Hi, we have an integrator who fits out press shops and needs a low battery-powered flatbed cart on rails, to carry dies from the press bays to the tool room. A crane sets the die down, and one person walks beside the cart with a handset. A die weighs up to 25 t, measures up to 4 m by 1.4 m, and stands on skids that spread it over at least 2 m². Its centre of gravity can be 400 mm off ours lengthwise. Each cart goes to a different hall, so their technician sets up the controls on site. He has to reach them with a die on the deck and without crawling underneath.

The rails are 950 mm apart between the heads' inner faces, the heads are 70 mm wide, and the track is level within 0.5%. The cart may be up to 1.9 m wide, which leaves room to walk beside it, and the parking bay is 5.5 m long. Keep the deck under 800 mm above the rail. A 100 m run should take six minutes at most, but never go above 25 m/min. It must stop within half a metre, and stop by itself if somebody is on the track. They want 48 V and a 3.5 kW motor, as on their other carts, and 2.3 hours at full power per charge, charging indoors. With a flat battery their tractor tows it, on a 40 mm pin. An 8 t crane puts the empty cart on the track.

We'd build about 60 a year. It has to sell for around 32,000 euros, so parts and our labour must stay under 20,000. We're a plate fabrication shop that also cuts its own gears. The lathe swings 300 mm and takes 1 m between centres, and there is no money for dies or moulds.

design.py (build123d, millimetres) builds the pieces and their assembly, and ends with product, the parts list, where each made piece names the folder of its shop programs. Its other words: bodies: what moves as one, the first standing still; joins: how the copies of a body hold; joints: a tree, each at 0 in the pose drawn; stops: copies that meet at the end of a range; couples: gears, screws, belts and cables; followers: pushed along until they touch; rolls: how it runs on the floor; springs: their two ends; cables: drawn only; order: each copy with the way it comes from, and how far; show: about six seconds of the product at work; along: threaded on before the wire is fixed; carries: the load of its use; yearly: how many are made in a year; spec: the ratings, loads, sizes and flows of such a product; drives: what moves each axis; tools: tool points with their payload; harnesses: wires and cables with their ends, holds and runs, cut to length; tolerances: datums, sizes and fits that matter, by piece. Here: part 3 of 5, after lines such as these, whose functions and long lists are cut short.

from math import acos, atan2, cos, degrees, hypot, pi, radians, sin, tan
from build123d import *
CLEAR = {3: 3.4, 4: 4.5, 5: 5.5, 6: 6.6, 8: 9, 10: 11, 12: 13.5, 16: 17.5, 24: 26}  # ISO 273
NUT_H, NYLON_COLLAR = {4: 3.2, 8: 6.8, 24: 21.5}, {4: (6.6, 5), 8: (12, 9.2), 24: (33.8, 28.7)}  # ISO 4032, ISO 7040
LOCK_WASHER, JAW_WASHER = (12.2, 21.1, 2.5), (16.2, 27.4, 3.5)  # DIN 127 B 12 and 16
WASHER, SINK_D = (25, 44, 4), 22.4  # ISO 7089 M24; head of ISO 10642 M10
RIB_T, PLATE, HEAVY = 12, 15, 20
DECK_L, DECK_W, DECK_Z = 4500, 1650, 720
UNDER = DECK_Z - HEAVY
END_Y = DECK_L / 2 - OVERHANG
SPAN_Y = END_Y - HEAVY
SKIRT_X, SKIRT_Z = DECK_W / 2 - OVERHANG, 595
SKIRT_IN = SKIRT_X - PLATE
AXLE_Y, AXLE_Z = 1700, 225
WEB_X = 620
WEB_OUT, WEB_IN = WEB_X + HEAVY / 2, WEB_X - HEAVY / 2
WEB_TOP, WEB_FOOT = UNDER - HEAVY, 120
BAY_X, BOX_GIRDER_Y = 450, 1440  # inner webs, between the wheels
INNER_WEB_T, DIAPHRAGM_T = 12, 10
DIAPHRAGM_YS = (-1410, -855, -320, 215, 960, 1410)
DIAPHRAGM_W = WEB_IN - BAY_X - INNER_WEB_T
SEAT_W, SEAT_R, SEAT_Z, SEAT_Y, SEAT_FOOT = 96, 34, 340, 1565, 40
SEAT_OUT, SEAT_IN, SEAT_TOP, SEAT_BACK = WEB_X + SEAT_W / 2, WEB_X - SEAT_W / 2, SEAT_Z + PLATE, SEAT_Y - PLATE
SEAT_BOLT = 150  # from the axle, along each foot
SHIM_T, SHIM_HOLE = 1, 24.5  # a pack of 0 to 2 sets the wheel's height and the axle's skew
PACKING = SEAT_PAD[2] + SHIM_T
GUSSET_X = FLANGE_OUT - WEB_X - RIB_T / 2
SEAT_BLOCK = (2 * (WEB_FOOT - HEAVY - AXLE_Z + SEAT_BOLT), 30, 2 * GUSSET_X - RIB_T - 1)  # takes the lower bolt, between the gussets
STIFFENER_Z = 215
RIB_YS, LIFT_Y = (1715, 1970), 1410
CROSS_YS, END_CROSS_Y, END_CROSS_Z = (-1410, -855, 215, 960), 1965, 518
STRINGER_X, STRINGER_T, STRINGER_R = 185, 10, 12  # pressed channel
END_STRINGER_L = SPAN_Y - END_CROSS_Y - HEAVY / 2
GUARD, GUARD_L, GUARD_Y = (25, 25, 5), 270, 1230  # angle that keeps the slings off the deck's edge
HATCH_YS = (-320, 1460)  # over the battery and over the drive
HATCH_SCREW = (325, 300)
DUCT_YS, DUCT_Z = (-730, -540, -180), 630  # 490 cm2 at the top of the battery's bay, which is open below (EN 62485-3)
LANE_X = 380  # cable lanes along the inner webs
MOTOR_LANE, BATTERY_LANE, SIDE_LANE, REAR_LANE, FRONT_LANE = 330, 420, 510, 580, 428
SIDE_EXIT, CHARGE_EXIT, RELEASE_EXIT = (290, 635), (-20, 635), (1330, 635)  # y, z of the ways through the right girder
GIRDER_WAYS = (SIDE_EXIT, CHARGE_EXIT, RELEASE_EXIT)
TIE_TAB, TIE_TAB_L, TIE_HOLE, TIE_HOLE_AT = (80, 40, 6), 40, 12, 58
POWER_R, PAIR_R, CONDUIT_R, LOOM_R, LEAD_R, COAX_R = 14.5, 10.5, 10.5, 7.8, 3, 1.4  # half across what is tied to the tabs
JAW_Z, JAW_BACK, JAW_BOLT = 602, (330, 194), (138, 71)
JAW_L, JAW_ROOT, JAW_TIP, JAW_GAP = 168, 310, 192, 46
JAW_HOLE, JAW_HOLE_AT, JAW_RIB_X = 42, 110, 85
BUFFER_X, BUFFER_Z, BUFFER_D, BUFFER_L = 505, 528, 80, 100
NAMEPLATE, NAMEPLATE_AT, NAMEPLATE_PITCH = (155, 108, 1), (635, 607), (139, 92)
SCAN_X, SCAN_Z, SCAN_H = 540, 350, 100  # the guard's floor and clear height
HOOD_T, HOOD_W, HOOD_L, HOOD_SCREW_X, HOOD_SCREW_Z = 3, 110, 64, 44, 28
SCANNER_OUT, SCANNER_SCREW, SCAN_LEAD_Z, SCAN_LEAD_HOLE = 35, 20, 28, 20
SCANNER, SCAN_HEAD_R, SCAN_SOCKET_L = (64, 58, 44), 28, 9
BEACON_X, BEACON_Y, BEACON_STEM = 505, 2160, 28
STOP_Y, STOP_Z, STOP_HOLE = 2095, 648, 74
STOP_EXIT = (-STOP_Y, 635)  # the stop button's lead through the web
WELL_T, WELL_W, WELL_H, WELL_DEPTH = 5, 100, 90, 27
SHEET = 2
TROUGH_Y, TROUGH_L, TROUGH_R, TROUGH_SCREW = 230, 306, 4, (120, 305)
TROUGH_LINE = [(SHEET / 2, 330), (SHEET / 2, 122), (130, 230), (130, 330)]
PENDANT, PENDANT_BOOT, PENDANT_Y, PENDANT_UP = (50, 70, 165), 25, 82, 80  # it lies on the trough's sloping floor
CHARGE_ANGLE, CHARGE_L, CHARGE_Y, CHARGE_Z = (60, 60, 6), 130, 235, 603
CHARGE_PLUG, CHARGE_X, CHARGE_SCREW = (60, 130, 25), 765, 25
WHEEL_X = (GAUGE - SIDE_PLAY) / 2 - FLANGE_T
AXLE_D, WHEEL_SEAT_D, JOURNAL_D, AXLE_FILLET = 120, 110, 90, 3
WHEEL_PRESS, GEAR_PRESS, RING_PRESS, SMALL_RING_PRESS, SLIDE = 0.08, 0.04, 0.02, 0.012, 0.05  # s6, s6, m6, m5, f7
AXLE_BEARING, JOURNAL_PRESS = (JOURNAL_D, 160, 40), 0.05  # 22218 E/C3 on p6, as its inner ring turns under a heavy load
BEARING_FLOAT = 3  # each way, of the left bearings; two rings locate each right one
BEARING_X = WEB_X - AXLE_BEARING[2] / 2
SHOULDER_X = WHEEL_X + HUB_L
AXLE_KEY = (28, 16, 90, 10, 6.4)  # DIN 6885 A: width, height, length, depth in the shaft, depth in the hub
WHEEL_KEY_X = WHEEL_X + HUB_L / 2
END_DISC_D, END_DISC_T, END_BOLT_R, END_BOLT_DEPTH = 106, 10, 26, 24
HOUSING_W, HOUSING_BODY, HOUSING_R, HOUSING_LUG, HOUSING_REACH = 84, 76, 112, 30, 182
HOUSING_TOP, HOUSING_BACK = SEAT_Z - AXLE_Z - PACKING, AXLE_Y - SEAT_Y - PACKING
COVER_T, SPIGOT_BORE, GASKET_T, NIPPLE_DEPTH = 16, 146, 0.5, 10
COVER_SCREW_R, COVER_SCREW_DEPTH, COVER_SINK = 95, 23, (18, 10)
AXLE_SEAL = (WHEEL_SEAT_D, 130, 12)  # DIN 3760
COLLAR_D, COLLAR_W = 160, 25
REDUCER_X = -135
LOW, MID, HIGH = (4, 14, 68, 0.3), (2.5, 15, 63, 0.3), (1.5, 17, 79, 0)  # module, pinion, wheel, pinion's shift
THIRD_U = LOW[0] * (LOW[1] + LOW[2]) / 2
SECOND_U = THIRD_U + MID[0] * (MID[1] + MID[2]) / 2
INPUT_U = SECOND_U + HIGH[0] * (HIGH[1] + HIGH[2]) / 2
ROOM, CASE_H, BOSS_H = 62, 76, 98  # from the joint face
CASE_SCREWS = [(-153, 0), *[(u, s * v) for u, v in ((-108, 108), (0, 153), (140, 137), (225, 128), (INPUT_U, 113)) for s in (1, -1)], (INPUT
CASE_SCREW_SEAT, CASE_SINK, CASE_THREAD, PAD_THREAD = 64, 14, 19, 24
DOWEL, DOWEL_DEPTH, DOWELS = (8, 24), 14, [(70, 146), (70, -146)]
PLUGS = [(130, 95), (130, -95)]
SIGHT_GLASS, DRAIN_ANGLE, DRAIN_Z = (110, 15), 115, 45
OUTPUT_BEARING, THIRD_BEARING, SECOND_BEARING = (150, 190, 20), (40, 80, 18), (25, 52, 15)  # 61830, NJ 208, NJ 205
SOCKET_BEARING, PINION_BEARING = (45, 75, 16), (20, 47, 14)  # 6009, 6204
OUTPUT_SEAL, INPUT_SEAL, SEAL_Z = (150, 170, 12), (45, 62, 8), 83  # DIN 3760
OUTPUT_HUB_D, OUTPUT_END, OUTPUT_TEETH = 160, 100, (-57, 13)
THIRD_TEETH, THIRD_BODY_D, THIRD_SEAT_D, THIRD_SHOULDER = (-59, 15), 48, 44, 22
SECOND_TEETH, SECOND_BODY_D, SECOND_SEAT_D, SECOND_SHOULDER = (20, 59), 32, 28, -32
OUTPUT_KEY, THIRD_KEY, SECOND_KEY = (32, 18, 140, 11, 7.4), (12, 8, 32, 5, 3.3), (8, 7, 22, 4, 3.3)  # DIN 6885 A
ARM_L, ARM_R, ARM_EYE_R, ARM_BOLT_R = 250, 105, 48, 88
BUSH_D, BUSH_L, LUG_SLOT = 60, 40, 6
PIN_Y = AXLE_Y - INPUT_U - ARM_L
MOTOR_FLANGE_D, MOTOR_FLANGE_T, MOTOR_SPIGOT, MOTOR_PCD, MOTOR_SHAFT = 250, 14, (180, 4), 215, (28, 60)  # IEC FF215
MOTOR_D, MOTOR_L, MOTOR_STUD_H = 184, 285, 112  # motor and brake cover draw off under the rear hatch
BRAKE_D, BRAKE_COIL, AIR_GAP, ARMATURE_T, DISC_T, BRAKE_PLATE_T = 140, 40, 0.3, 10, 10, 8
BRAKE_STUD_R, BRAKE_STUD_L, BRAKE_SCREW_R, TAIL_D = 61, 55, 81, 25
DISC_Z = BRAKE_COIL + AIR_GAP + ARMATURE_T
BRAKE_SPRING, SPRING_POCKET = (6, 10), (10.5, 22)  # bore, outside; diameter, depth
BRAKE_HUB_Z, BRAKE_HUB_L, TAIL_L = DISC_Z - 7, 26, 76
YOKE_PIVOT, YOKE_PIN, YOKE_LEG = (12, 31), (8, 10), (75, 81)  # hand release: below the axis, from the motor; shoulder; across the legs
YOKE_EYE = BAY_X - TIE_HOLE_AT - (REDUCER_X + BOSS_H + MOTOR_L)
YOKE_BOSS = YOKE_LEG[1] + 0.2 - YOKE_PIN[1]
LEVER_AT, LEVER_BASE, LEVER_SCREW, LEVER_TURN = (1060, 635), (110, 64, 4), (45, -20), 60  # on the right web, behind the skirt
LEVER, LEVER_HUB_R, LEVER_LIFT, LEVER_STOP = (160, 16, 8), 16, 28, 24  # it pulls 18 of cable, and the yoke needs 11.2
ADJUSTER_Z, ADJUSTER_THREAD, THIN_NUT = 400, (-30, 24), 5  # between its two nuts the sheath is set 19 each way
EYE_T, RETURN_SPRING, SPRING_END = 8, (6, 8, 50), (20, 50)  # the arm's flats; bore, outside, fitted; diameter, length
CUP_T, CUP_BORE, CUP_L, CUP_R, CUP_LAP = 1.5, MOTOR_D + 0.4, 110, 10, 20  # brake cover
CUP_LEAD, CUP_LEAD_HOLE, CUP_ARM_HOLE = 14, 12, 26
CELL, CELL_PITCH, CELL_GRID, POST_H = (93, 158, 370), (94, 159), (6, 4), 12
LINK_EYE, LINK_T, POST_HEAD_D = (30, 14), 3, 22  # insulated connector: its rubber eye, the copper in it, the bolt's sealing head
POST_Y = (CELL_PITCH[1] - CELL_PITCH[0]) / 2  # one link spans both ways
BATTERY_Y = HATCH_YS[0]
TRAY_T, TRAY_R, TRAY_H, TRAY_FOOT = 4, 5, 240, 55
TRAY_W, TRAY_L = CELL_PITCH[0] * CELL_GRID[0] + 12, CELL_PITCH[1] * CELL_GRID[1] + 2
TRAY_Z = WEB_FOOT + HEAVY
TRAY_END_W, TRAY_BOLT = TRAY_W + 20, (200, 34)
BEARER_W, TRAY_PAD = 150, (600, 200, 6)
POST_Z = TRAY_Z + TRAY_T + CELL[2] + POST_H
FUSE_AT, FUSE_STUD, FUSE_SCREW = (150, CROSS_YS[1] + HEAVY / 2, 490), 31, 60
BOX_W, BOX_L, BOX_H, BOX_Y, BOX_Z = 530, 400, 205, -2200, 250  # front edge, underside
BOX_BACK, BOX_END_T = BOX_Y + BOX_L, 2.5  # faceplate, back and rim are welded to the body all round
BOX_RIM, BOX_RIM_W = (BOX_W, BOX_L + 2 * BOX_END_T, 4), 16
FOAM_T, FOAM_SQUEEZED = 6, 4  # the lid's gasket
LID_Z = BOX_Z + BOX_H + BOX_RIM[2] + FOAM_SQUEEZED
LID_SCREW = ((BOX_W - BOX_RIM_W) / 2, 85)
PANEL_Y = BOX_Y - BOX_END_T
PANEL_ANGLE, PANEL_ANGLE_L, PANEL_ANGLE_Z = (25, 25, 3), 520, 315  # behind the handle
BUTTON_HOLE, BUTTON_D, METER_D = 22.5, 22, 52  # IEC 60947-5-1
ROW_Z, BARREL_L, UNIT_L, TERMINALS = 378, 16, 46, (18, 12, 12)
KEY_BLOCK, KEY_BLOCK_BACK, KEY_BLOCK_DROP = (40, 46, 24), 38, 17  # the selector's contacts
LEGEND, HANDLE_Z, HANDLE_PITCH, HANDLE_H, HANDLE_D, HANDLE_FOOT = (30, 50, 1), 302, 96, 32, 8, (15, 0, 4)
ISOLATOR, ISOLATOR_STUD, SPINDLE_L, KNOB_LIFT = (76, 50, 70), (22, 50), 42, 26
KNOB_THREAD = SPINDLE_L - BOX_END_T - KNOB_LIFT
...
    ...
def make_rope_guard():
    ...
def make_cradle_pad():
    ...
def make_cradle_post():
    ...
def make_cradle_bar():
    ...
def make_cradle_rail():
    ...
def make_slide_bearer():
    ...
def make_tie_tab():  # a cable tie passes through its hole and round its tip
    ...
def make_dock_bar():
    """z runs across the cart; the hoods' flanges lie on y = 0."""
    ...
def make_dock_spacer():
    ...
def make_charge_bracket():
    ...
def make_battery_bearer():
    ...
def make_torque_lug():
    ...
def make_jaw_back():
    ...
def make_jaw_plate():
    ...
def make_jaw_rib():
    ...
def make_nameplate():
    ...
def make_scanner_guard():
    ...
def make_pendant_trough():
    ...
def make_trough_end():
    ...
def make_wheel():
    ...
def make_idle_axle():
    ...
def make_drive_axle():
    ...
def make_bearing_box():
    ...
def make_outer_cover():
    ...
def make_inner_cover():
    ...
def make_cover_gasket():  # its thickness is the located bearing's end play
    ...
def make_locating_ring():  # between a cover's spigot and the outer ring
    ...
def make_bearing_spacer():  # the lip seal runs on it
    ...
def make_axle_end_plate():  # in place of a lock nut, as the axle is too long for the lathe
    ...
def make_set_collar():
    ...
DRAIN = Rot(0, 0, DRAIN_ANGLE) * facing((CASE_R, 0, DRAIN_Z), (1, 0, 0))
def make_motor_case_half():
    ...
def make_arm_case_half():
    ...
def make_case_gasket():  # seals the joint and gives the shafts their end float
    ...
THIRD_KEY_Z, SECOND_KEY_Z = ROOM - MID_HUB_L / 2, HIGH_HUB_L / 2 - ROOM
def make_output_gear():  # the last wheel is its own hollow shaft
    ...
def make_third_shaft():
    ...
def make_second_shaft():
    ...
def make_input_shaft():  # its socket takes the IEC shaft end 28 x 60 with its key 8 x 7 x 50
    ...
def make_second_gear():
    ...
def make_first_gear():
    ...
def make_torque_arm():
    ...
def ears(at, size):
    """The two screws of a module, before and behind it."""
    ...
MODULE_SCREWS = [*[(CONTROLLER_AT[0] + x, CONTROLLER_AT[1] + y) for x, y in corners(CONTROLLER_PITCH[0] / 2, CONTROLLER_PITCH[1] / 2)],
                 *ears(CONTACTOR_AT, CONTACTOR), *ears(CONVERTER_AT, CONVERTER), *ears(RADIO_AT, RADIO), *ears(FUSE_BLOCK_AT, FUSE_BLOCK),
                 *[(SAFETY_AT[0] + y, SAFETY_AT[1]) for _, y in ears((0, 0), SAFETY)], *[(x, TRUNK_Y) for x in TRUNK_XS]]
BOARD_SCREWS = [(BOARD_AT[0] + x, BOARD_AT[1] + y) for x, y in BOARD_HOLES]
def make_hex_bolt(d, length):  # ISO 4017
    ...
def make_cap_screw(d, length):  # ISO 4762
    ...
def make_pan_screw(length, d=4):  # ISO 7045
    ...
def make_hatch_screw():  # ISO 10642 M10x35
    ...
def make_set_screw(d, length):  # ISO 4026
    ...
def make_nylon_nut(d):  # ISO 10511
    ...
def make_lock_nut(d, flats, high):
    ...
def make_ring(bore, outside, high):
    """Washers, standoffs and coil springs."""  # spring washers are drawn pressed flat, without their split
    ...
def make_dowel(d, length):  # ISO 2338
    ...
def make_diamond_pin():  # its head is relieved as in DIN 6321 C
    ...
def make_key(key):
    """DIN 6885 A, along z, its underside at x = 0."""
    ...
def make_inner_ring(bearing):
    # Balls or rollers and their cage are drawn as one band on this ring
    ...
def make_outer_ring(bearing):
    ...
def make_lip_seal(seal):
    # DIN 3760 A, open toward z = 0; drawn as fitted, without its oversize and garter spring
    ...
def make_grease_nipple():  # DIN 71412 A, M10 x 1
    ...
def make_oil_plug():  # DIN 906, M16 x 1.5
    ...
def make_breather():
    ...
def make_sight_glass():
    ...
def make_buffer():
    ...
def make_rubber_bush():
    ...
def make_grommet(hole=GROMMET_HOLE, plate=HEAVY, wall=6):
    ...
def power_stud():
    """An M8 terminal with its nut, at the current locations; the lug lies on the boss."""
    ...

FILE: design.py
def make_main_fuse():
    with BuildPart() as fuse:
        Box(140, 40, 20, align=BASE)
        Box(36, 22, 34, align=BASE)
        with Locations((FUSE_STUD, 0, 20), (-FUSE_STUD, 0, 20)):
            power_stud()
        with Locations((FUSE_SCREW, 0), (-FUSE_SCREW, 0)):
            Hole(CLEAR[6] / 2)
    return fuse.part


def make_module(size):
    """A potted module with a screw ear before and behind."""
    with BuildPart() as module:
        Box(*size, align=BASE)
        chamfer(module.edges().group_by(Axis.Z)[-1], 2)
        Box(min(size[0], 30), size[1] + 4 * EAR, EAR_T, align=BASE)
        with Locations(*ears((0, 0), size)):
            Hole(CLEAR[4] / 2)
    return module.part


def make_radio_receiver():
    with BuildPart() as receiver:
        add(make_module(RADIO))
        with Locations((*RADIO_SMA, RADIO[2])):
            Hole(8 / 2, 4)  # SMA socket
    return receiver.part


def make_aerial():
    with BuildPart() as aerial:
        disc(AERIAL[0], 0, AERIAL[1])
        fillet(aerial.edges().sort_by(Axis.Z)[-1], 6)
        disc(20, -BEACON_STEM, 0)
        disc(8, -BEACON_STEM, 4 - BEACON_STEM, Mode.SUBTRACT)  # SMA socket
    return aerial.part


def dock_block(outline, z0, z1, grow=0, mode=Mode.ADD):
    with BuildSketch(Plane.XY.offset(z0)) as block:
        RectangleRounded(outline[0] + 2 * grow, outline[1] + 2 * grow, outline[2] + grow)
    extrude(block.sketch, z1 - z0, mode=mode)


def make_dock_plug():  # drawn without its gaskets and contacts
    """On the box's back. Its two pins draw the socket into line before the contacts meet."""
    d, length = GUIDE_PIN
    with BuildPart() as plug:
        Box(*DOCK_FLANGE, align=BASE)
        dock_block(DOCK_BODY, 0, DOCK_FACE)
        dock_block(DOCK_INSERT, -DOCK_TAIL, DOCK_FACE + DOCK_NOSE)
        with Locations(*[(s * GUIDE_PIN_X, 0, DOCK_FACE + length - d) for s in (1, -1)]):
            disc(d, d - length, 0)
            Cone(d / 2, 0.5, d, align=BASE)
        with Locations(*corners(*DOCK_SCREW)):
            Hole(4 / 2)
    return plug.part


def hood_entries(hood):
    return [(size, x) for size, k, x in GLANDS.values() if k == hood]


def make_dock_socket(hood):  # the hood floats 2 each way in its flange; the two are drawn in one, without contacts
    with BuildPart() as socket:
        Box(*DOCK_FLANGE, align=BASE)
        dock_block(DOCK_BODY, 0, HOOD_END)
        dock_block(DOCK_INSERT, 0, DOCK_NOSE + 1, DOCK_PLAY, Mode.SUBTRACT)
        dock_block(DOCK_BODY, *HOOD_ROOM, -HOOD_WALL, Mode.SUBTRACT)
        with Locations(*[facing((s * GUIDE_PIN_X, 0, 0), (0, 0, -1)) for s in (1, -1)]):
            CounterSinkHole(GUIDE_PIN[0] / 2 + DOCK_PLAY, GUIDE_PIN[0] / 2 + 1, GUIDE_PIN[1] + 1, 90)
        with Locations(*corners(*DOCK_SCREW)):
            Hole(4 / 2)
        for size, x in hood_entries(hood):
            with Locations((x, 0)):
                disc(size, HOOD_ROOM[1], HOOD_END, Mode.SUBTRACT)
    return socket.part


def make_contactor():
    with BuildPart() as contactor:
        add(make_module(CONTACTOR))
        with Locations((0, CONTACTOR_STUD, CONTACTOR[2]), (0, -CONTACTOR_STUD, CONTACTOR[2])):
            power_stud()
    return contactor.part


def make_controller():
    with BuildPart() as controller:
        Box(*CONTROLLER[:2], EAR_T, align=BASE)
        Box(CONTROLLER[0], CONTROLLER[1] - 32, CONTROLLER[2], align=BASE)
        chamfer(controller.edges().group_by(Axis.Z)[-1], 4)
        with Locations(*[(x, y, CONTROLLER[2]) for x, y in CONTROLLER_STUDS.values()]):
            power_stud()
        with Locations((*LOGIC_PLUG, CONTROLLER[2])):
            Box(*LOGIC_SOCKET, align=TOP, mode=Mode.SUBTRACT)
        with GridLocations(*CONTROLLER_PITCH, 2, 2):
            Hole(CLEAR[4] / 2)
    return controller.part


def panel_head(outline):  # in one piece, with its button, key or knob at rest
    """A 22 mm panel unit: its head stands on z = 0, its threaded barrel and terminals below."""
    back = TERMINALS[2] - UNIT_L
    with BuildPart() as head:
        revolve(section([(0, back), (BUTTON_D / 2, back), (BUTTON_D / 2, 0), *outline]), Axis.Z)
        with Locations((0, 0, back)):
            Box(*TERMINALS, align=TOP)
    return head.part


def make_stop_button():
    return panel_head([(15, 0), (15, 12), (10, 14), (10, 24), (20, 24), (20, 36, 4), (0, 38)])


def make_reset_button():
    return panel_head([(15, 0), (15, 12, 1), (12, 12), (12, 15, 1), (0, 15)])


def make_ready_lamp():
    return panel_head([(15, 0), (15, 5), (13, 5), (13, 14, 4), (0, 15)])


def make_key_switch():
    with BuildPart() as switch:
        add(panel_head([(15, 0), (15, 12, 1), (10, 12), (10, 20, 1), (0, 20)]))
        Box(2.5, 18, 44, align=BASE)
    return switch.part


def make_key_contacts():
    with BuildPart() as block:
        Box(*KEY_BLOCK, align=BASE)
        Box(*TERMINALS, align=BASE, mode=Mode.SUBTRACT)
        disc(BUTTON_D, KEY_BLOCK_BACK + TERMINALS[2] - UNIT_L, KEY_BLOCK[2], Mode.SUBTRACT)
    return block.part


def make_speed_knob():
    with BuildPart() as knob:
        add(panel_head([(15, 0), (15, 12, 1), (12, 12), (11, 20), (0, 20)]))
        Box(6, 20, 30, align=BASE)
    return knob.part


def make_legend_plate():
    with BuildPart() as plate:
        with Locations((0, (LEGEND[1] - LEGEND[0]) / 2)):
            Box(*LEGEND, align=BASE)
        Hole(BUTTON_HOLE / 2)
    return plate.part


def make_handle():
    half = HANDLE_PITCH / 2
    with BuildPart() as handle:
        with BuildLine(Plane.XZ) as bow:
            FilletPolyline((half, 0), (half, HANDLE_H), (-half, HANDLE_H), (-half, 0), radius=12)
        with BuildSketch():
            with Locations((half, 0)):
                Circle(HANDLE_D / 2)
        sweep(path=bow.line)
        with Locations((half, 0), (-half, 0)):
            disc(*HANDLE_FOOT)
            Hole(4 / 2, 10)
    return handle.part


def make_charge_meter():
    with BuildPart() as meter:
        revolve(section([(0, -UNIT_L), (METER_D / 2, -UNIT_L), (METER_D / 2, 0), (30, 0), (30, 7, 2), (21, 7), (20, 4), (0, 4)]), Axis.Z)
    return meter.part


def make_isolator():
    """Behind the panel, z pointing back; its studs stand on +y."""
    with BuildPart() as isolator:
        Box(*ISOLATOR, align=BASE)
        disc(BUTTON_D, -BARREL_L, 0)
        disc(12, -SPINDLE_L, 0)
        with Locations(*[facing((s * ISOLATOR_STUD[0], ISOLATOR[1] / 2, ISOLATOR_STUD[1]), (0, 1, 0)) for s in (1, -1)]):
            power_stud()
    return isolator.part


def make_isolator_knob():
    with BuildPart() as knob:
        revolve(section([(0, KNOB_THREAD), (6, KNOB_THREAD), (6, 0), (12, 0), (12, 6), (29, 12), (29, 28, 5), (0, 30)]), Axis.Z)
    return knob.part


def make_scanner_base():
    with BuildPart() as base:
        Box(*SCANNER, align=BASE)
        fillet(base.edges().filter_by(Axis.Z), 8)
        with Locations((SCANNER_SCREW, 0), (-SCANNER_SCREW, 0)):
            Hole(4 / 2, 9)
        with Locations(facing((0, SCANNER[1] / 2, SCAN_LEAD_Z), (0, 1, 0))):
            disc(12, 0, SCAN_SOCKET_L)  # M12 socket, IEC 61076-2-101
        with BuildSketch(Plane.XZ.offset(SCANNER[1] / 2)):  # status window
            with Locations((0, SCANNER[2] / 2)):
                RectangleRounded(26, 16, 3)
        extrude(amount=-1, mode=Mode.SUBTRACT)
    return base.part


def make_scanner_head():
    with BuildPart() as head:
        revolve(section([(0, 0), (SCAN_HEAD_R, 0), (SCAN_HEAD_R, 6), (SCAN_HEAD_R - 4, 8), (SCAN_HEAD_R, 46, 3), (0, 46)]), Axis.Z)
    return head.part


def make_beacon():
    """Hangs under z = 0 by a hollow M20 stem."""
    with BuildPart() as beacon:
        revolve(section([(0, -85), (43, -85), (46, -20), (48, -20), (48, 0), (10, 0), (10, BEACON_STEM), (0, BEACON_STEM)], [(12, [(43, -85)])]), Axis.Z)
        with PolarLocations(48, 20):  # flutes of the lens
            disc(9, -70, -22, Mode.SUBTRACT)
    return beacon.part

def make_pendant():
    with BuildPart() as pendant:
        Box(*PENDANT, align=BASE)
        fillet(pendant.edges().filter_by(Axis.X), 12)
        with Locations((0, 0, PENDANT[2])):
            Cone(12, 7, PENDANT_BOOT, align=BASE)
        with Locations(*[facing((PENDANT[0] / 2, 0, z), (1, 0, 0)) for z in (55, 95, 138)]):  # reverse, forward, stop
            disc(28, 0, 8)
    return pendant.part


def make_charge_socket():
    with BuildPart() as socket:
        Box(*CHARGE_PLUG, align=TOP)
        chamfer(socket.edges().filter_by(Axis.Y), 3)
        with Locations(*[(s * 15, CHARGE_PLUG[1] / 2, -CHARGE_PLUG[2] / 2) for s in (1, -1)]):
            Box(18, 50, 16, mode=Mode.SUBTRACT)
        with Locations((0, CHARGE_SCREW), (0, -CHARGE_SCREW)):
            Hole(CLEAR[6] / 2)
    return socket.part


# ================================================================ places of the copies
X, Y, Z = (1, 0, 0), (0, 1, 0), (0, 0, 1)
NX, NY, NZ = (-1, 0, 0), (0, -1, 0), (0, 0, -1)
SIDES = (1, -1)
CORNERS = [(1, -1), (-1, -1), (1, 1), (-1, 1)]  # front right, front left, rear right, rear left
HALF_TURNS = [Location(), Rot(0, 0, 180)]
FLIP = Rot(180, 0, 0)


def place(at, x_dir, z_dir):
    return Plane(origin=at, x_dir=x_dir, z_dir=z_dir).location


def across(y, side=1):
    """For a plate drawn in x and z."""
    return place((0, y, 0), (side, 0, 0), (0, -side, 0))


def along(x, end=1):
    """For a plate drawn in y and z."""
    return place((x, 0, 0), (0, end, 0), (end, 0, 0))


def meshing(wheel_angle, stage):
    """The turn at which a pinion's gap meets its wheel's tooth."""
    return 180 + 180 / stage[1] - wheel_angle * stage[2] / stage[1]


ENDS = [turn * across(-END_Y) for turn in HALF_TURNS]  # on the outer face of each end plate
JAWS = [end * Pos(0, JAW_Z, PLATE) for end in ENDS]
SCANNERS = [turn * Pos(SCAN_X, -END_Y - SCANNER_OUT, SCAN_Z) for turn in HALF_TURNS]
HUBS = [place((0, sy * AXLE_Y, AXLE_Z), NY, (sx, 0, 0)) for sx, sy in CORNERS]
HOUSINGS = [place((sx * WEB_X, sy * AXLE_Y, AXLE_Z), (0, sy, 0), (sy, 0, 0)) for sx, sy in CORNERS]
FEET = [h * foot for h in HOUSINGS for foot in (place((SEAT_BOLT, HOUSING_TOP, 0), X, Y), place((-HOUSING_BACK, -SEAT_BOLT, 0), NY, NX))]  # upper, lower
OUTER_COVERS = [hub * Pos(0, 0, WEB_X + HOUSING_W / 2 + GASKET_T) for hub in HUBS]
INNER_COVERS = [hub * Pos(0, 0, WEB_X - HOUSING_W / 2) * FLIP for hub in HUBS]

REDUCER = HUBS[2] * Pos(0, 0, REDUCER_X)
HALVES = [REDUCER, REDUCER * FLIP]
CASES = [REDUCER, HALVES[1] * Pos(0, 0, GASKET_T)]
THIRD_TURN = meshing(0, LOW)
SECOND_TURN = meshing(THIRD_TURN, MID)
THIRD, SECOND = REDUCER * Pos(THIRD_U, 0) * Rot(0, 0, THIRD_TURN), REDUCER * Pos(SECOND_U, 0) * Rot(0, 0, SECOND_TURN)
INPUT = REDUCER * Pos(INPUT_U, 0) * Rot(0, 0, meshing(SECOND_TURN, HIGH))
MOTOR = REDUCER * Pos(INPUT_U, 0, BOSS_H)
BRAKE = MOTOR * Pos(0, 0, MOTOR_L)
RELEASE = along(WEB_OUT) * Pos(*LEVER_AT)
ADJUSTER = Pos(BRAKE.position.X + YOKE_EYE, BRAKE.position.Y, ADJUSTER_Z)
ARM = CASES[1] * Pos(INPUT_U, 0, BOSS_H + PLATE / 2)
ARM_X = ARM.position.X

CELLS = [((CELL_GRID[0] / 2 - 0.5 - i) * CELL_PITCH[0], BATTERY_Y + (-1) ** i * (j + 0.5 - CELL_GRID[1] / 2) * CELL_PITCH[1], (-1) ** i)
         for i in range(CELL_GRID[0]) for j in range(CELL_GRID[1])]  # in series, from plus to minus: x, y, the way the chain runs
LINKS = [((xa, ya + wa * POST_Y), (xb, yb - wb * POST_Y)) for (xa, ya, wa), (xb, yb, wb) in zip(CELLS, CELLS[1:])]

TIE_YS = (-1130, -560, -120, 590, 1130)
TIES = {  # side, x of the web, y and z of the cable, and how far the tab's face lies above it
    **{f"motor {k}": (1, BAY_X, y, MOTOR_LANE, -POWER_R) for k, y in enumerate(TIE_YS)},
    **{f"side {k}": (1, BAY_X, y, SIDE_LANE, -CONDUIT_R if y < SIDE_EXIT[0] else -LEAD_R) for k, y in enumerate(TIE_YS)},
    **{f"rear {k}": (-1, -BAY_X, y, REAR_LANE, -CONDUIT_R) for k, y in enumerate((*TIE_YS[:4], 1400))},
    **{f"battery {k}": (1, BAY_X, y, BATTERY_LANE, -POWER_R) for k, y in enumerate((TIE_YS[0], -780))},
    "charge": (1, BAY_X, -400, CHARGE_EXIT[1] - 25, PAIR_R),
    "release": (1, BAY_X, BRAKE.position.Y, ADJUSTER_Z + LEAD_R, -LEAD_R),  # its hole takes the cable adjuster
    "front end": (1, WEB_IN, -2080, FRONT_LANE, -CONDUIT_R),
    "rear end": (-1, -WEB_IN, 2120, REAR_LANE, -LOOM_R),
    "pendant": (-1, WEB_OUT, SIDE_EXIT[0] - 60, SIDE_EXIT[1] - 10, LOOM_R),
    "aerial end": (-1, -WEB_IN, -2080, FRONT_LANE, -COAX_R),
    "front post": (-1, POST_X, POST_YS[1] - POST[0] / 2, FRONT_LANE, -CONDUIT_R),
    "aerial post": (1, -POST_X, POST_YS[1] - POST[0] / 2, FRONT_LANE, -COAX_R),
}
CROSS_GROMMETS = [*[(LANE_X, y, z) for y in CROSS_YS for z in (MOTOR_LANE, SIDE_LANE)], *[(LANE_X, y, BATTERY_LANE) for y in CROSS_YS[:2]],
                  *[(-LANE_X, y, REAR_LANE) for y in (*CROSS_YS, END_CROSS_Y)]]
WEB_GROMMETS = [*[(WEB_X, *way) for way in (*GIRDER_WAYS, STOP_EXIT)], (-WEB_X, -STOP_EXIT[0], STOP_EXIT[1])]


def on_panel(x, z=ROW_Z):
    return place((x, PANEL_Y, z), X, NY)


def on_legend(x):
    return on_panel(x) * Pos(0, 0, LEGEND[2])


def behind_panel(x, z=ROW_Z):
    return place((x, BOX_Y, z), NX, Y)


def stringers(*ys):
    return [across(y, s) * Pos(STRINGER_X, UNDER) for y in ys for s in SIDES]


WELLS = [turn * place((SKIRT_IN - WELL_DEPTH, -STOP_Y, STOP_Z), Y, X) for turn in HALF_TURNS]
BEZELS = [turn * place((SKIRT_X, -STOP_Y, STOP_Z), Y, X) for turn in HALF_TURNS]
DOCKS = [place((x, DOCK_Y, DOCK_Z), X, Y) for x in DOCK_XS]
GLAND_SEATS = {size: [DOCKS[k] * Pos(x, 0, DOCK_FACE + HOOD_END) * Rot(0, 0, 30) for s, k, x in GLANDS.values() if s == size] for size in GLAND_BORE}
TROUGH_SLOPE = atan2(TROUGH_LINE[2][1] - TROUGH_LINE[1][1], TROUGH_LINE[2][0] - TROUGH_LINE[1][0])
TROUGH_FLOOR = place((WEB_OUT + TROUGH_LINE[1][0], PENDANT_Y, TROUGH_LINE[1][1]), (-sin(TROUGH_SLOPE), 0, cos(TROUGH_SLOPE)), Y)
PENDANT_AT = TROUGH_FLOOR * Pos((SHEET + PENDANT[0]) / 2, PENDANT_UP)

SPRUNG = {  # the seats of the M12 bolts, each with a spring washer
    "Axle end bolt": [hub * Pos(x, y, BEARING_X + AXLE_BEARING[2] + END_DISC_T) for hub in HUBS for x, y in ring_of(END_BOLT_R, 3)],
    "Arm bolt": [ARM * Pos(u, v, PLATE / 2) for u, v in ARM_BOLTS],
    "Motor bolt": [MOTOR * Pos(u, v, MOTOR_FLANGE_T) for u, v in MOTOR_BOLTS],
    "Tray bolt": [Pos(x, BATTERY_Y + y, TRAY_Z + TRAY_T) for x, y in corners(TRAY_BOLT[0], TRAY_L / 2 + TRAY_BOLT[1])],
}
SPRUNG_BOLTS = [f"{bolt}-{k + 1}" for bolt, seats in SPRUNG.items() for k in range(len(seats))]
JAW_SEATS = [jaw * Pos(x, z) for jaw in JAWS for x, z in corners(*JAW_BOLT)]
PIN_SEATS = [ARM * Pos(ARM_L, 0) * side * Pos(0, 0, BUSH_L / 2 + PLATE) for side in (FLIP, Location())]
LID = Pos(0, BOX_Y + BOX_L / 2, LID_Z)
SLIDES = [place((s * BOX_W / 2, BOX_Y, SLIDE_Z), (s, 0, 0), (0, 0, s)) for s in SIDES]
AERIAL_SEAT = Pos(AERIAL_AT) * FLIP


def raised(seats, by=LOCK_WASHER[2]):
    return [seat * Pos(0, 0, by) for seat in seats]


AT = {
    "Deck": [Pos(0, 0, DECK_Z - HEAVY / 2)],
    "Hatch": [Pos(0, y, DECK_Z - HEAVY / 2) for y in HATCH_YS],
    "Hatch screw": [Pos(x, y + dy, DECK_Z) for y in HATCH_YS for x, dy in corners(*HATCH_SCREW)],
    "Hatch plug": [Pos(0, y, DECK_Z) for y in HATCH_YS],
    "Top flange": [place((0, 0, UNDER - HEAVY / 2), (s, 0, 0), (0, 0, s)) for s in SIDES],
    "Ledge rib": [across(RIB_YS[0], s) for s in SIDES],
    "Bottom flange": [Pos(0, 0, WEB_FOOT - HEAVY / 2) * Rot(0, 0, -90 * s) for s in SIDES],
    "Right web": [along(WEB_X)],
    "Left web": [along(-WEB_X, -1)],
    "Inner web": [along(s * (BAY_X + INNER_WEB_T / 2)) for s in SIDES],
    "Vent duct": [along(s * (BAY_X + WEB_OUT) / 2) * Pos(y, DUCT_Z) for y in DUCT_YS for s in SIDES],
    "Diaphragm": [across(y) * Pos(s * (WEB_IN - DIAPHRAGM_W / 2), (WEB_TOP + WEB_FOOT) / 2) for y in DIAPHRAGM_YS for s in SIDES],
    "Cross web": [across(y) for y in CROSS_YS],
    "Cross flange": [*[Pos(0, y, WEB_FOOT - HEAVY / 2) for y in CROSS_YS], *[Pos(0, y, UNDER - HEAVY / 2) for y in (*CROSS_YS, -END_CROSS_Y, END_CROSS_Y)]],
    "End cross web": [across(-s * END_CROSS_Y) for s in SIDES],
    "End cross flange": [Pos(0, -s * END_CROSS_Y, END_CROSS_Z - HEAVY / 2) for s in SIDES],
    "Stringer": stringers((CROSS_YS[0] - END_CROSS_Y) / 2, sum(CROSS_YS[:2]) / 2),
    "Middle stringer": stringers(sum(CROSS_YS[2:]) / 2),
    "End stringer": stringers(END_STRINGER_L / 2 - SPAN_Y, SPAN_Y - END_STRINGER_L / 2),
    "Bearing seat": [along(sx * WEB_X, sy) for sx, sy in CORNERS],
    "Seat stiffener": [Pos(sx * (SEAT_OUT + WEB_OUT) / 2, sy * (SEAT_BACK + LIFT_Y + HEAVY / 2) / 2, STIFFENER_Z) for sx, sy in CORNERS],
    "Seat gusset": [along(sx * (WEB_X + s * GUSSET_X), sy) for s in SIDES for sx, sy in CORNERS],
    "Seat block": [foot * Pos(0, 0, PACKING + PLATE + SEAT_BLOCK[1] / 2) * Rot(90, 0, 0) for foot in FEET[1::2]],
    "Seat pad": [foot * Pos(0, 0, PACKING) * FLIP for foot in FEET[::2]],
    "Upright pad": [foot * Pos(0, 0, PACKING) * FLIP for foot in FEET[1::2]],
    "Rib": [across(sy * y, sx) for y in RIB_YS for sx, sy in CORNERS],
    "Lifting rib": [across(sy * LIFT_Y, sx) for sx, sy in CORNERS],
    "Skirt": [along(s * (SKIRT_X - PLATE / 2), s) for s in SIDES],
    "Stop well": [well * Rot(90, 0, 0) for well in WELLS],
    "Front plate": [ENDS[0] * Pos(0, 0, -HEAVY / 2)],
    "Rear plate": [ENDS[1] * Pos(0, 0, -HEAVY / 2)],
    "End flange": [place((0, 0, SEAT_Z + PLATE / 2), (sx, 0, 0), (0, 0, sx * sy)) for sx, sy in CORNERS],
    "Rope guard": [place((sx * (DECK_W / 2 + GUARD[2]), sy * GUARD_Y, DECK_Z + GUARD[2]), (-sx, 0, 0), (0, -sx, 0)) for sx, sy in CORNERS],
    "Cradle pad": [Pos(sx * POST_X, POST_YS[sy > 0] - sy * POST[0] / 2, UNDER - CRADLE_PAD[2] / 2) for sx, sy in CORNERS],
    "Cradle post": [place((sx * POST_X, POST_YS[sy > 0], CRADLE_Z + POST_L / 2), (-sx, 0, 0), (0, 0, sx * sy)) for sx, sy in CORNERS],
    "Cradle bar": [place((0, y + s * CRADLE_BAR[0] / 2, CRADLE_Z - CRADLE_BAR[1] / 2), Y, X) for y, s in zip(POST_YS, SIDES)],
    "Cradle rail": [place((s * (POST_X - POST[2] - RAIL[1] / 2), sum(POST_YS) / 2, CRADLE_Z + RAIL[0] / 2), Z, Y) for s in SIDES],
    "Slide bearer": [place((s * (BOX_W / 2 + DRAWER_SLIDE[0] + SLIDE_BEARER[1] / 2), sum(POST_YS) / 2, SLIDE_Z), Z, Y) for s in SIDES],
    "Tie tab": [place((x, y, z + up), (-side, 0, 0), (0, side * up, 0)) for side, x, y, z, up in TIES.values()],
    "Dock spacer": [along(s * (POST_X - POST[0] / 2)) * Pos(POST_YS[1] + DOCK_SPACER_L / 2, DOCK_Z) for s in SIDES],
    "Dock bar": [place((0, DOCK_Y + DOCK_FACE, DOCK_Z), NZ, X)],
    "Charge bracket": [place((SKIRT_IN, CHARGE_Y, CHARGE_Z), NX, Y)],
    "Battery bearer": [Pos(0, BATTERY_Y, WEB_FOOT + HEAVY / 2) * turn * Pos(0, TRAY_L / 2) for turn in HALF_TURNS],
    # The lugs are welded 0.5 wider than the bush, and drawn as its bolt pulls them in
    "Torque lug": [along(ARM_X + s * (BUSH_L + PLATE) / 2) * Pos(PIN_Y, AXLE_Z) for s in SIDES],
    "Grommet": [*[facing(at, Y) for at in CROSS_GROMMETS], *[facing(at, X) for at in WEB_GROMMETS]],
    "Inner grommet": [facing((BAY_X + INNER_WEB_T / 2, *way), X) for way in GIRDER_WAYS],

    "Jaw back": [jaw * Pos(0, 0, -PLATE / 2) for jaw in JAWS],
    "Jaw plate": [jaw * Pos(0, s * (JAW_GAP + HEAVY) / 2) * Rot(90, 0, 0) for jaw in JAWS for s in SIDES],
    "Jaw rib": [jaw * place((sx * JAW_RIB_X, s * (JAW_GAP / 2 + HEAVY), 0), Z, (-s, 0, 0)) for jaw in JAWS for s in SIDES for sx in SIDES],
    "Jaw washer": JAW_SEATS,
    "Jaw bolt": raised(JAW_SEATS, JAW_WASHER[2]),
    "Buffer": [end * Pos(s * BUFFER_X, BUFFER_Z) for end in ENDS for s in SIDES],
    "Nameplate": [ENDS[0] * Pos(*NAMEPLATE_AT, NAMEPLATE[2] / 2)],
    "Nameplate screw": [ENDS[0] * Pos(*NAMEPLATE_AT, NAMEPLATE[2]) * Pos(x / 2, z / 2) for x, z in corners(*NAMEPLATE_PITCH)],
    "Stop bezel": raised(BEZELS, SHEET / 2),
    "Bezel screw": [bezel * Pos(x, y, SHEET) for bezel in BEZELS for x, y in BEZEL_SCREWS],
    "Scanner guard": [end * place((SCAN_X, SCAN_Z, 0), Z, NX) for end in ENDS],
    "Guard screw": [end * Pos(SCAN_X + s * HOOD_SCREW_X, SCAN_Z + HOOD_SCREW_Z, HOOD_T) for end in ENDS for s in SIDES],
    "Scanner base": SCANNERS,
    "Scanner head": [scanner * Pos(0, 0, SCANNER[2]) for scanner in SCANNERS],
    "Scanner screw": [scanner * Pos(s * SCANNER_SCREW, 0, -HOOD_T) * FLIP for scanner in SCANNERS for s in SIDES],
    "Beacon": [turn * Pos(BEACON_X, -BEACON_Y, SEAT_Z) for turn in HALF_TURNS],
    "Beacon nut": [turn * Pos(BEACON_X, -BEACON_Y, SEAT_TOP) for turn in HALF_TURNS],
    "Pendant trough": [across(TROUGH_Y) * Pos(WEB_OUT, 0)],
    "Trough end": [across(TROUGH_Y + s * (TROUGH_L + SHEET) / 2) * Pos(WEB_OUT, 0) for s in SIDES],
    "Trough screw": [facing((WEB_OUT + SHEET, TROUGH_Y + s * TROUGH_SCREW[0], TROUGH_SCREW[1]), X) for s in SIDES],
    "Pendant": [PENDANT_AT],
    "Charge socket": [Pos(CHARGE_X, CHARGE_Y, CHARGE_Z)],
    "Socket screw": [Pos(CHARGE_X, CHARGE_Y + s * CHARGE_SCREW, CHARGE_Z - CHARGE_PLUG[2]) * FLIP for s in SIDES],

    "Idle axle": [HUBS[0]],
    "Drive axle": [HUBS[2]],
    "Wheel": [hub * Pos(0, 0, WHEEL_X) for hub in HUBS],
    "Axle key": [hub * Pos(WHEEL_SEAT_D / 2 - AXLE_KEY[3], 0, WHEEL_KEY_X) for hub in HUBS],
    "Output key": [REDUCER * Pos(AXLE_D / 2 - OUTPUT_KEY[3], 0)],
    "Bearing spacer": [hub * Pos(0, 0, SHOULDER_X) for hub in HUBS],
    "Axle bearing": [hub * Pos(0, 0, BEARING_X) for hub in HUBS],
    "Locating ring": [hub * Pos(0, 0, WEB_X - s * (AXLE_BEARING[2] + BEARING_FLOAT) / 2) for hub in HUBS[::2] for s in SIDES],
    "Axle end plate": [hub * Pos(0, 0, BEARING_X + AXLE_BEARING[2]) for hub in HUBS],
    "Lock washer": [seat for seats in SPRUNG.values() for seat in seats],
    "Axle end bolt": raised(SPRUNG["Axle end bolt"]),
    "Bearing box": HOUSINGS,
    "Outer cover": OUTER_COVERS,
    "Inner cover": INNER_COVERS,
    "Axle seal": INNER_COVERS,
    "Cover gasket": [cover * Pos(0, 0, -GASKET_T / 2) for cover in OUTER_COVERS],
    "Cover screw": [cover * Pos(x, y, COVER_T - COVER_SINK[1]) for cover in INNER_COVERS + OUTER_COVERS for x, y in COVER_SCREWS],
    "Grease nipple": [h * facing((HOUSING_R + 1, 0, 0), X) for h in HOUSINGS],
    "Seat shim": raised(FEET, SHIM_T / 2),
    "Seat bolt": [foot * Pos(0, 0, -HOUSING_LUG - WASHER[2]) * FLIP for foot in FEET],
    "Foot washer": [foot * Pos(0, 0, -HOUSING_LUG) * FLIP for foot in FEET],
    "Seat washer": raised(FEET[::2], PACKING + PLATE),
    "Seat nut": raised(FEET[::2], PACKING + PLATE + WASHER[2]),

    "Motor case half": [CASES[0]],
    "Arm case half": [CASES[1]],
    "Case gasket": [REDUCER * Pos(0, 0, -GASKET_T / 2)],
    "Case screw": [CASES[1] * Pos(u, v, CASE_SCREW_SEAT) for u, v in CASE_SCREWS],
    "Dowel": [REDUCER * Pos(*DOWELS[0], -DOWEL[1] / 2)],
    "Diamond pin": [REDUCER * Pos(*DOWELS[1], -GASKET_T - DOWEL_DEPTH)],
    "Breather": [CASES[0] * Pos(*PLUGS[1], CASE_H + 1)],
    "Oil plug": [*[CASES[half] * Pos(*PLUGS[k], CASE_H + 1) for half, k in ((0, 0), (1, 0), (1, 1))], CASES[0] * DRAIN],
    "Sight glass": [CASES[0] * Pos(*SIGHT_GLASS, BOSS_H)],
    "Output gear": [REDUCER],
    "Third shaft": [THIRD],
    "Second gear": [THIRD * Pos(0, 0, THIRD_SHOULDER)],
    "Third key": [THIRD * Pos(THIRD_SEAT_D / 2 - THIRD_KEY[3], 0, THIRD_KEY_Z)],
    "Second shaft": [SECOND],
    "First gear": [SECOND * Pos(0, 0, SECOND_SHOULDER) * FLIP],
    "Second key": [SECOND * Pos(SECOND_SEAT_D / 2 - SECOND_KEY[3], 0, SECOND_KEY_Z)],
    "Input shaft": [INPUT],
    "Output bearing": [half * Pos(0, 0, ROOM) for half in HALVES],
    "Third bearing": [half * Pos(THIRD_U, 0, ROOM) for half in HALVES],
    "Second bearing": [half * Pos(SECOND_U, 0, ROOM) for half in HALVES],
    "Socket bearing": [HALVES[0] * Pos(INPUT_U, 0, ROOM)],
    "Pinion bearing": [HALVES[1] * Pos(INPUT_U, 0, ROOM)],
    "Output seal": [half * Pos(0, 0, SEAL_Z) for half in CASES],
    "Input seal": [REDUCER * Pos(INPUT_U, 0, SEAL_Z)],
    "Set collar": [HALVES[1] * Pos(0, 0, OUTPUT_END)],
    "Collar screw": [HALVES[1] * facing((COLLAR_D / 2 - SLIDE / 2, 0, OUTPUT_END + COLLAR_W / 2), X)],
    "Torque arm": [ARM],
    "Arm bolt": raised(SPRUNG["Arm bolt"]),
    "Rubber bush": [ARM * Pos(ARM_L, 0)],
    "Bush washer": PIN_SEATS,
    "Bush bolt": raised(PIN_SEATS[:1], WASHER[2]),
    "Bush nut": raised(PIN_SEATS[1:], WASHER[2]),
    "Motor stator": [MOTOR],
    "Motor rotor": [INPUT * Pos(0, 0, BOSS_H)],
    "Motor bolt": raised(SPRUNG["Motor bolt"]),
    "Brake magnet": [BRAKE],
    "Brake screw": [BRAKE * Pos(u, v, 6) for u, v in ring_of(BRAKE_SCREW_R, 3, 90)],
    "Brake armature": [BRAKE * Pos(0, 0, BRAKE_COIL + AIR_GAP)],
    "Brake disc": [INPUT * Pos(0, 0, BOSS_H + MOTOR_L + DISC_Z)],
    "Brake hub": [INPUT * Pos(0, 0, BOSS_H + MOTOR_L + BRAKE_HUB_Z)],
    "Circlip": [INPUT * Pos(0, 0, BOSS_H + MOTOR_L + BRAKE_HUB_Z + BRAKE_HUB_L)],
    "Brake spring": [BRAKE * Pos(u, v, BRAKE_COIL - SPRING_POCKET[1]) for u, v in BRAKE_SPRINGS],
    "Brake plate": [BRAKE * Pos(0, 0, DISC_Z + DISC_T)],
    "Brake stud": [BRAKE * Pos(u, v, BRAKE_COIL - 15 + BRAKE_STUD_L) for u, v in BRAKE_STUDS],
    "Brake nut": [BRAKE * Pos(u, v, DISC_Z + DISC_T - NUT_H[8]) for u, v in BRAKE_STUDS],
    "Adjusting nut": [BRAKE * Pos(u, v, DISC_Z + DISC_T + BRAKE_PLATE_T) for u, v in BRAKE_STUDS],
    "Brake grommet": [BRAKE * facing(((CUP_BORE + CUP_T) / 2, 0, CUP_LEAD), X)],
    "Brake cover": [BRAKE * Pos(0, 0, CUP_L - CUP_LAP) * FLIP],
    "Brake cover screw": [BRAKE * facing((u, v, -CUP_LAP / 2), (u, v, 0)) for u, v in ring_of(CUP_BORE / 2 + CUP_T, 3, 60)],
    "Release yoke": [BRAKE],
    "Release arm": [BRAKE],
    "Yoke pin": [BRAKE * facing((s * YOKE_BOSS, *YOKE_PIVOT), (s, 0, 0)) for s in SIDES],
    "Cable adjuster": [ADJUSTER],
    "Adjuster nut": [ADJUSTER, ADJUSTER * Pos(0, 0, -TIE_TAB[2]) * FLIP],
    "Return spring": [BRAKE * facing((0, -EYE_T / 2, YOKE_EYE), NY)],
    "Spring end": [BRAKE * facing((0, EYE_T / 2, YOKE_EYE), Y)],
    "Lever base": [RELEASE],
    "Release lever": [RELEASE * Pos(0, 0, LEVER_LIFT)],
    "Lever screw": [RELEASE * Pos(u, v, LEVER_BASE[2]) for u, v in both_sides([LEVER_SCREW])],

    "Battery tray": [across(BATTERY_Y) * Pos(0, TRAY_Z)],
    "Tray end": [Pos(0, BATTERY_Y, TRAY_Z) * along(0, s) * Pos(TRAY_L / 2, 0) for s in SIDES],
    "Tray pad": [along(s * (TRAY_W - TRAY_PAD[2]) / 2) * Pos(BATTERY_Y, TRAY_Z + TRAY_H / 2) for s in SIDES],
    "Tray bolt": raised(SPRUNG["Tray bolt"]),
    "Cell": [Pos(x, y, TRAY_Z + TRAY_T) * HALF_TURNS[way < 0] for x, y, way in CELLS],
    "Cell link": [Pos((a[0] + b[0]) / 2, (a[1] + b[1]) / 2, POST_Z) * Rot(0, 0, degrees(atan2(b[1] - a[1], b[0] - a[0]))) for a, b in LINKS],
    "Post bolt": [Pos(x, y + s * POST_Y, POST_Z + LINK_T) for x, y, _ in CELLS for s in SIDES],
    "Main fuse": [place(FUSE_AT, X, Y)],
    "Fuse screw": [place(FUSE_AT, X, Y) * Pos(s * FUSE_SCREW, 0, 20) for s in SIDES],

    "Box body": [across(BOX_Y + BOX_L / 2) * Pos(0, BOX_Z)],
    "Box back": [across(BOX_BACK + BOX_END_T / 2) * Pos(0, BOX_Z)],
    "Faceplate": [across(BOX_Y - BOX_END_T / 2) * Pos(0, BOX_Z)],
    "Panel stiffener": [place((0, BOX_Y, PANEL_ANGLE_Z), Y, X)],
    "Box rim": [LID * Pos(0, 0, -FOAM_SQUEEZED - BOX_RIM[2] / 2)],
    "Lid gasket": [LID * Pos(0, 0, -FOAM_T / 2)],
    "Box lid": [LID],
    "Lid screw": [LID * Pos(x, y, SHEET) for x, y in corners(*LID_SCREW)],
    "Slide rail": SLIDES,
    "Slide runner": SLIDES,
    "Slide lever": SLIDES[1:],
    "Runner screw": [slide * facing((-SHEET, y, 0), NX) for slide in SLIDES for y in RUNNER_SCREW_YS],
    "Rail screw": [slide * facing((DRAWER_SLIDE[0] + SLIDE_BEARER[1], y, 0), X) for slide in SLIDES for y in RAIL_SCREW_YS],
    "Plate stud": [Pos(x, y, BOX_Z) for x, y in CHASSIS_STUDS],
    "Equipment plate": [Pos(0, CHASSIS_Y, CHASSIS_Z - CHASSIS[2] / 2)],
    "Plate nut": [Pos(x, y, CHASSIS_Z) for x, y in CHASSIS_STUDS],
    "Module screw": [Pos(x, y, CHASSIS_Z + EAR_T) for x, y in MODULE_SCREWS],
    "Controller": [Pos(*CONTROLLER_AT, CHASSIS_Z)],
    "Contactor": [Pos(*CONTACTOR_AT, CHASSIS_Z)],
    "Converter": [Pos(*CONVERTER_AT, CHASSIS_Z)],
    "Radio receiver": [Pos(*RADIO_AT, CHASSIS_Z)],
    "Safety controller": [Pos(*SAFETY_AT, CHASSIS_Z) * Rot(0, 0, 90)],
    "Aerial": [AERIAL_SEAT],
    "Aerial nut": [AERIAL_SEAT * Pos(0, 0, -PLATE) * FLIP],
    "Control fuse": [Pos(*FUSE_BLOCK_AT, CHASSIS_Z)],
    "Tie mount": [Pos(x, TRUNK_Y, CHASSIS_Z) for x in TRUNK_XS],
    "Board standoff": [Pos(x, y, CHASSIS_Z - CHASSIS[2]) for x, y in BOARD_SCREWS],
    "Relay board": [Pos(*BOARD_AT, BOARD_Z)],
    "Board screw": [Pos(x, y, BOARD_Z + BOARD[2]) for x, y in BOARD_SCREWS],
    "Power plug": DOCKS[:1],
    "Signal plug": DOCKS[1:],
    "Plug screw": [at * Pos(x, y, -BOX_END_T) * FLIP for at in DOCKS for x, y in corners(*DOCK_SCREW)],
    "Power socket": raised(DOCKS[:1], DOCK_FACE),
    "Signal socket": raised(DOCKS[1:], DOCK_FACE),
    "Hood screw": [at * Pos(x, y, DOCK_FACE - DOCK_BAR_T) * FLIP for at in DOCKS for x, y in corners(*DOCK_SCREW)],
    "Small gland": GLAND_SEATS[20],
    "Large gland": GLAND_SEATS[32],
    "Aerial gland": GLAND_SEATS[12],
    "Charge meter": [on_panel(METER_X)],
    "Meter nut": [behind_panel(METER_X)],

    "Legend plate": [on_panel(x) for x in BUTTON_XS],
    "Reset button": [on_legend(RESET_X)],
    "Ready lamp": [on_legend(LAMP_X)],
    "Key switch": [on_legend(KEY_X)],
    "Key contacts": [on_legend(KEY_X) * Pos(0, 0, -KEY_BLOCK_BACK)],
    "Speed knob": [on_legend(KNOB_X)],
    "Stop button": [*WELLS, on_legend(PANEL_STOP_X)],
    "Isolator": [behind_panel(ISOLATOR_X)],
    "Isolator knob": [on_panel(ISOLATOR_X) * Pos(0, 0, KNOB_LIFT)],
    "Panel nut": [*[well * Pos(0, 0, -WELL_T) * FLIP for well in WELLS], *[behind_panel(x) for x in BUTTON_XS], on_panel(ISOLATOR_X)],
    "Handle": [on_panel(0, HANDLE_Z)],
    "Handle screw": [behind_panel(s * HANDLE_PITCH / 2, HANDLE_Z) for s in SIDES],
}


def copies(piece, places):
    return [where * piece for where in places]


if __name__ == "__main__":
    assembly = Compound(children=[
        *copies(make_deck(), AT["Deck"]),  # Deck
        *copies(make_hatch(), AT["Hatch"]),  # Hatch
        *copies(make_hatch_screw(), AT["Hatch screw"]),  # Hatch screw
        *copies(make_set_screw(12, 12), AT["Hatch plug"]),  # Hatch plug
        *copies(make_top_flange(), AT["Top flange"]),  # Top flange
        *copies(make_ledge_rib(), AT["Ledge rib"]),  # Ledge rib
        *copies(make_bottom_flange(), AT["Bottom flange"]),  # Bottom flange
        *copies(make_right_web(), AT["Right web"]),  # Right web
        *copies(make_left_web(), AT["Left web"]),  # Left web
        *copies(make_inner_web(), AT["Inner web"]),  # Inner web
        *copies(make_vent_duct(), AT["Vent duct"]),  # Vent duct
        *copies(make_diaphragm(), AT["Diaphragm"]),  # Diaphragm
        *copies(make_cross_web(), AT["Cross web"]),  # Cross web
        *copies(make_cross_flange(), AT["Cross flange"]),  # Cross flange
        *copies(make_end_cross_web(), AT["End cross web"]),  # End cross web
        *copies(make_end_cross_flange(), AT["End cross flange"]),  # End cross flange
        *copies(make_stringer(), AT["Stringer"]),  # Stringer
        *copies(make_middle_stringer(), AT["Middle stringer"]),  # Middle stringer
        *copies(make_end_stringer(), AT["End stringer"]),  # End stringer
        *copies(make_bearing_seat(), AT["Bearing seat"]),  # Bearing seat
        *copies(make_seat_stiffener(), AT["Seat stiffener"]),  # Seat stiffener
        *copies(make_seat_gusset(), AT["Seat gusset"]),  # Seat gusset
        *copies(make_seat_block(), AT["Seat block"]),  # Seat block
        *copies(make_seat_pad(), AT["Seat pad"]),  # Seat pad
        *copies(make_upright_pad(), AT["Upright pad"]),  # Upright pad
        *copies(make_rib(), AT["Rib"]),  # Rib
        *copies(make_lifting_rib(), AT["Lifting rib"]),  # Lifting rib
        *copies(make_skirt(), AT["Skirt"]),  # Skirt
        *copies(make_stop_well(), AT["Stop well"]),  # Stop well
        *copies(make_front_plate(), AT["Front plate"]),  # Front plate
        *copies(make_rear_plate(), AT["Rear plate"]),  # Rear plate
        *copies(make_end_flange(), AT["End flange"]),  # End flange
        *copies(make_rope_guard(), AT["Rope guard"]),  # Rope guard
        *copies(make_cradle_pad(), AT["Cradle pad"]),  # Cradle pad
        *copies(make_cradle_post(), AT["Cradle post"]),  # Cradle post
        *copies(make_cradle_bar(), AT["Cradle bar"]),  # Cradle bar
        *copies(make_cradle_rail(), AT["Cradle rail"]),  # Cradle rail
        *copies(make_slide_bearer(), AT["Slide bearer"]),  # Slide bearer
        *copies(make_tie_tab(), AT["Tie tab"]),  # Tie tab
        *copies(make_dock_spacer(), AT["Dock spacer"]),  # Dock spacer
        *copies(make_dock_bar(), AT["Dock bar"]),  # Dock bar
        *copies(make_charge_bracket(), AT["Charge bracket"]),  # Charge bracket
        *copies(make_battery_bearer(), AT["Battery bearer"]),  # Battery bearer
        *copies(make_torque_lug(), AT["Torque lug"]),  # Torque lug
        *copies(make_grommet(), AT["Grommet"]),  # Grommet
        *copies(make_grommet(plate=INNER_WEB_T), AT["Inner grommet"]),  # Inner grommet
        *copies(make_jaw_back(), AT["Jaw back"]),  # Jaw back
        *copies(make_jaw_plate(), AT["Jaw plate"]),  # Jaw plate
        *copies(make_jaw_rib(), AT["Jaw rib"]),  # Jaw rib
        *copies(make_ring(*JAW_WASHER), AT["Jaw washer"]),  # Jaw washer
        *copies(make_hex_bolt(16, 35), AT["Jaw bolt"]),  # Jaw bolt
        *copies(make_buffer(), AT["Buffer"]),  # Buffer
        *copies(make_nameplate(), AT["Nameplate"]),  # Nameplate
        *copies(make_pan_screw(8), AT["Nameplate screw"]),  # Nameplate screw
        *copies(make_stop_bezel(), AT["Stop bezel"]),  # Stop bezel
        *copies(make_pan_screw(8, 3), AT["Bezel screw"]),  # Bezel screw
        *copies(make_scanner_guard(), AT["Scanner guard"]),  # Scanner guard
        *copies(make_cap_screw(6, 12), AT["Guard screw"]),  # Guard screw
        *copies(make_scanner_base(), AT["Scanner base"]),  # Scanner base
        *copies(make_scanner_head(), AT["Scanner head"]),  # Scanner head
        *copies(make_pan_screw(10), AT["Scanner screw"]),  # Scanner screw
        *copies(make_beacon(), AT["Beacon"]),  # Beacon
        *copies(make_lock_nut(20, 26, 6), AT["Beacon nut"]),  # Beacon nut
        *copies(make_pendant_trough(), AT["Pendant trough"]),  # Pendant trough
        *copies(make_trough_end(), AT["Trough end"]),  # Trough end
        *copies(make_cap_screw(6, 12), AT["Trough screw"]),  # Trough screw
        *copies(make_pendant(), AT["Pendant"]),  # Pendant
        *copies(make_charge_socket(), AT["Charge socket"]),  # Charge socket
        *copies(make_cap_screw(6, 35), AT["Socket screw"]),  # Socket screw
        *copies(make_idle_axle(), AT["Idle axle"]),  # Idle axle
        *copies(make_drive_axle(), AT["Drive axle"]),  # Drive axle
        *copies(make_wheel(), AT["Wheel"]),  # Wheel
        *copies(make_key(AXLE_KEY), AT["Axle key"]),  # Axle key
        *copies(make_key(OUTPUT_KEY), AT["Output key"]),  # Output key
        *copies(make_bearing_spacer(), AT["Bearing spacer"]),  # Bearing spacer
        *copies(make_inner_ring(AXLE_BEARING), AT["Axle bearing"]),  # Axle bearing inner
        *copies(make_outer_ring(AXLE_BEARING), AT["Axle bearing"]),  # Axle bearing outer
        *copies(make_locating_ring(), AT["Locating ring"]),  # Locating ring
        *copies(make_axle_end_plate(), AT["Axle end plate"]),  # Axle end plate
        *copies(make_ring(*LOCK_WASHER), AT["Lock washer"]),  # Lock washer
        *copies(make_hex_bolt(12, 30), AT["Axle end bolt"]),  # Axle end bolt
        *copies(make_bearing_box(), AT["Bearing box"]),  # Bearing box
        *copies(make_outer_cover(), AT["Outer cover"]),  # Outer cover
        *copies(make_inner_cover(), AT["Inner cover"]),  # Inner cover
        *copies(make_lip_seal(AXLE_SEAL), AT["Axle seal"]),  # Axle seal
        *copies(make_cover_gasket(), AT["Cover gasket"]),  # Cover gasket
        *copies(make_cap_screw(10, 25), AT["Cover screw"]),  # Cover screw
        *copies(make_grease_nipple(), AT["Grease nipple"]),  # Grease nipple
        *copies(make_seat_shim(), AT["Seat shim"]),  # Seat shim
        *copies(make_hex_bolt(24, 100), AT["Seat bolt"]),  # Seat bolt
        *copies(make_ring(*WASHER), AT["Foot washer"]),  # Foot washer
        *copies(make_ring(*WASHER), AT["Seat washer"]),  # Seat washer
        *copies(make_nylon_nut(24), AT["Seat nut"]),  # Seat nut
        *copies(make_motor_case_half(), AT["Motor case half"]),  # Motor case half
        *copies(make_arm_case_half(), AT["Arm case half"]),  # Arm case half
        *copies(make_case_gasket(), AT["Case gasket"]),  # Case gasket
        *copies(make_cap_screw(8, 80), AT["Case screw"]),  # Case screw
        *copies(make_dowel(*DOWEL), AT["Dowel"]),  # Dowel
        *copies(make_diamond_pin(), AT["Diamond pin"]),  # Diamond pin
        *copies(make_breather(), AT["Breather"]),  # Breather
        *copies(make_oil_plug(), AT["Oil plug"]),  # Oil plug
        *copies(make_sight_glass(), AT["Sight glass"]),  # Sight glass
        *copies(make_output_gear(), AT["Output gear"]),  # Output gear
        *copies(make_third_shaft(), AT["Third shaft"]),  # Third shaft
        *copies(make_second_gear(), AT["Second gear"]),  # Second gear
        *copies(make_key(THIRD_KEY), AT["Third key"]),  # Third key
        *copies(make_second_shaft(), AT["Second shaft"]),  # Second shaft
        *copies(make_first_gear(), AT["First gear"]),  # First gear
        *copies(make_key(SECOND_KEY), AT["Second key"]),  # Second key
        *copies(make_input_shaft(), AT["Input shaft"]),  # Input shaft
        *copies(make_inner_ring(OUTPUT_BEARING), AT["Output bearing"]),  # Output bearing inner
        *copies(make_outer_ring(OUTPUT_BEARING), AT["Output bearing"]),  # Output bearing outer
        *copies(make_inner_ring(THIRD_BEARING), AT["Third bearing"]),  # Third bearing inner
        *copies(make_outer_ring(THIRD_BEARING), AT["Third bearing"]),  # Third bearing outer
        *copies(make_inner_ring(SECOND_BEARING), AT["Second bearing"]),  # Second bearing inner
        *copies(make_outer_ring(SECOND_BEARING), AT["Second bearing"]),  # Second bearing outer
        *copies(make_inner_ring(SOCKET_BEARING), AT["Socket bearing"]),  # Socket bearing inner
        *copies(make_outer_ring(SOCKET_BEARING), AT["Socket bearing"]),  # Socket bearing outer
        *copies(make_inner_ring(PINION_BEARING), AT["Pinion bearing"]),  # Pinion bearing inner
        *copies(make_outer_ring(PINION_BEARING), AT["Pinion bearing"]),  # Pinion bearing outer
        *copies(make_lip_seal(OUTPUT_SEAL), AT["Output seal"]),  # Output seal
        *copies(make_lip_seal(INPUT_SEAL), AT["Input seal"]),  # Input seal
        *copies(make_set_collar(), AT["Set collar"]),  # Set collar
        *copies(make_set_screw(10, 20), AT["Collar screw"]),  # Collar screw
        *copies(make_torque_arm(), AT["Torque arm"]),  # Torque arm
        *copies(make_hex_bolt(12, 35), AT["Arm bolt"]),  # Arm bolt
        *copies(make_rubber_bush(), AT["Rubber bush"]),  # Rubber bush
        *copies(make_ring(*WASHER), AT["Bush washer"]),  # Bush washer
        *copies(make_hex_bolt(24, 110), AT["Bush bolt"]),  # Bush bolt
        *copies(make_nylon_nut(24), AT["Bush nut"]),  # Bush nut
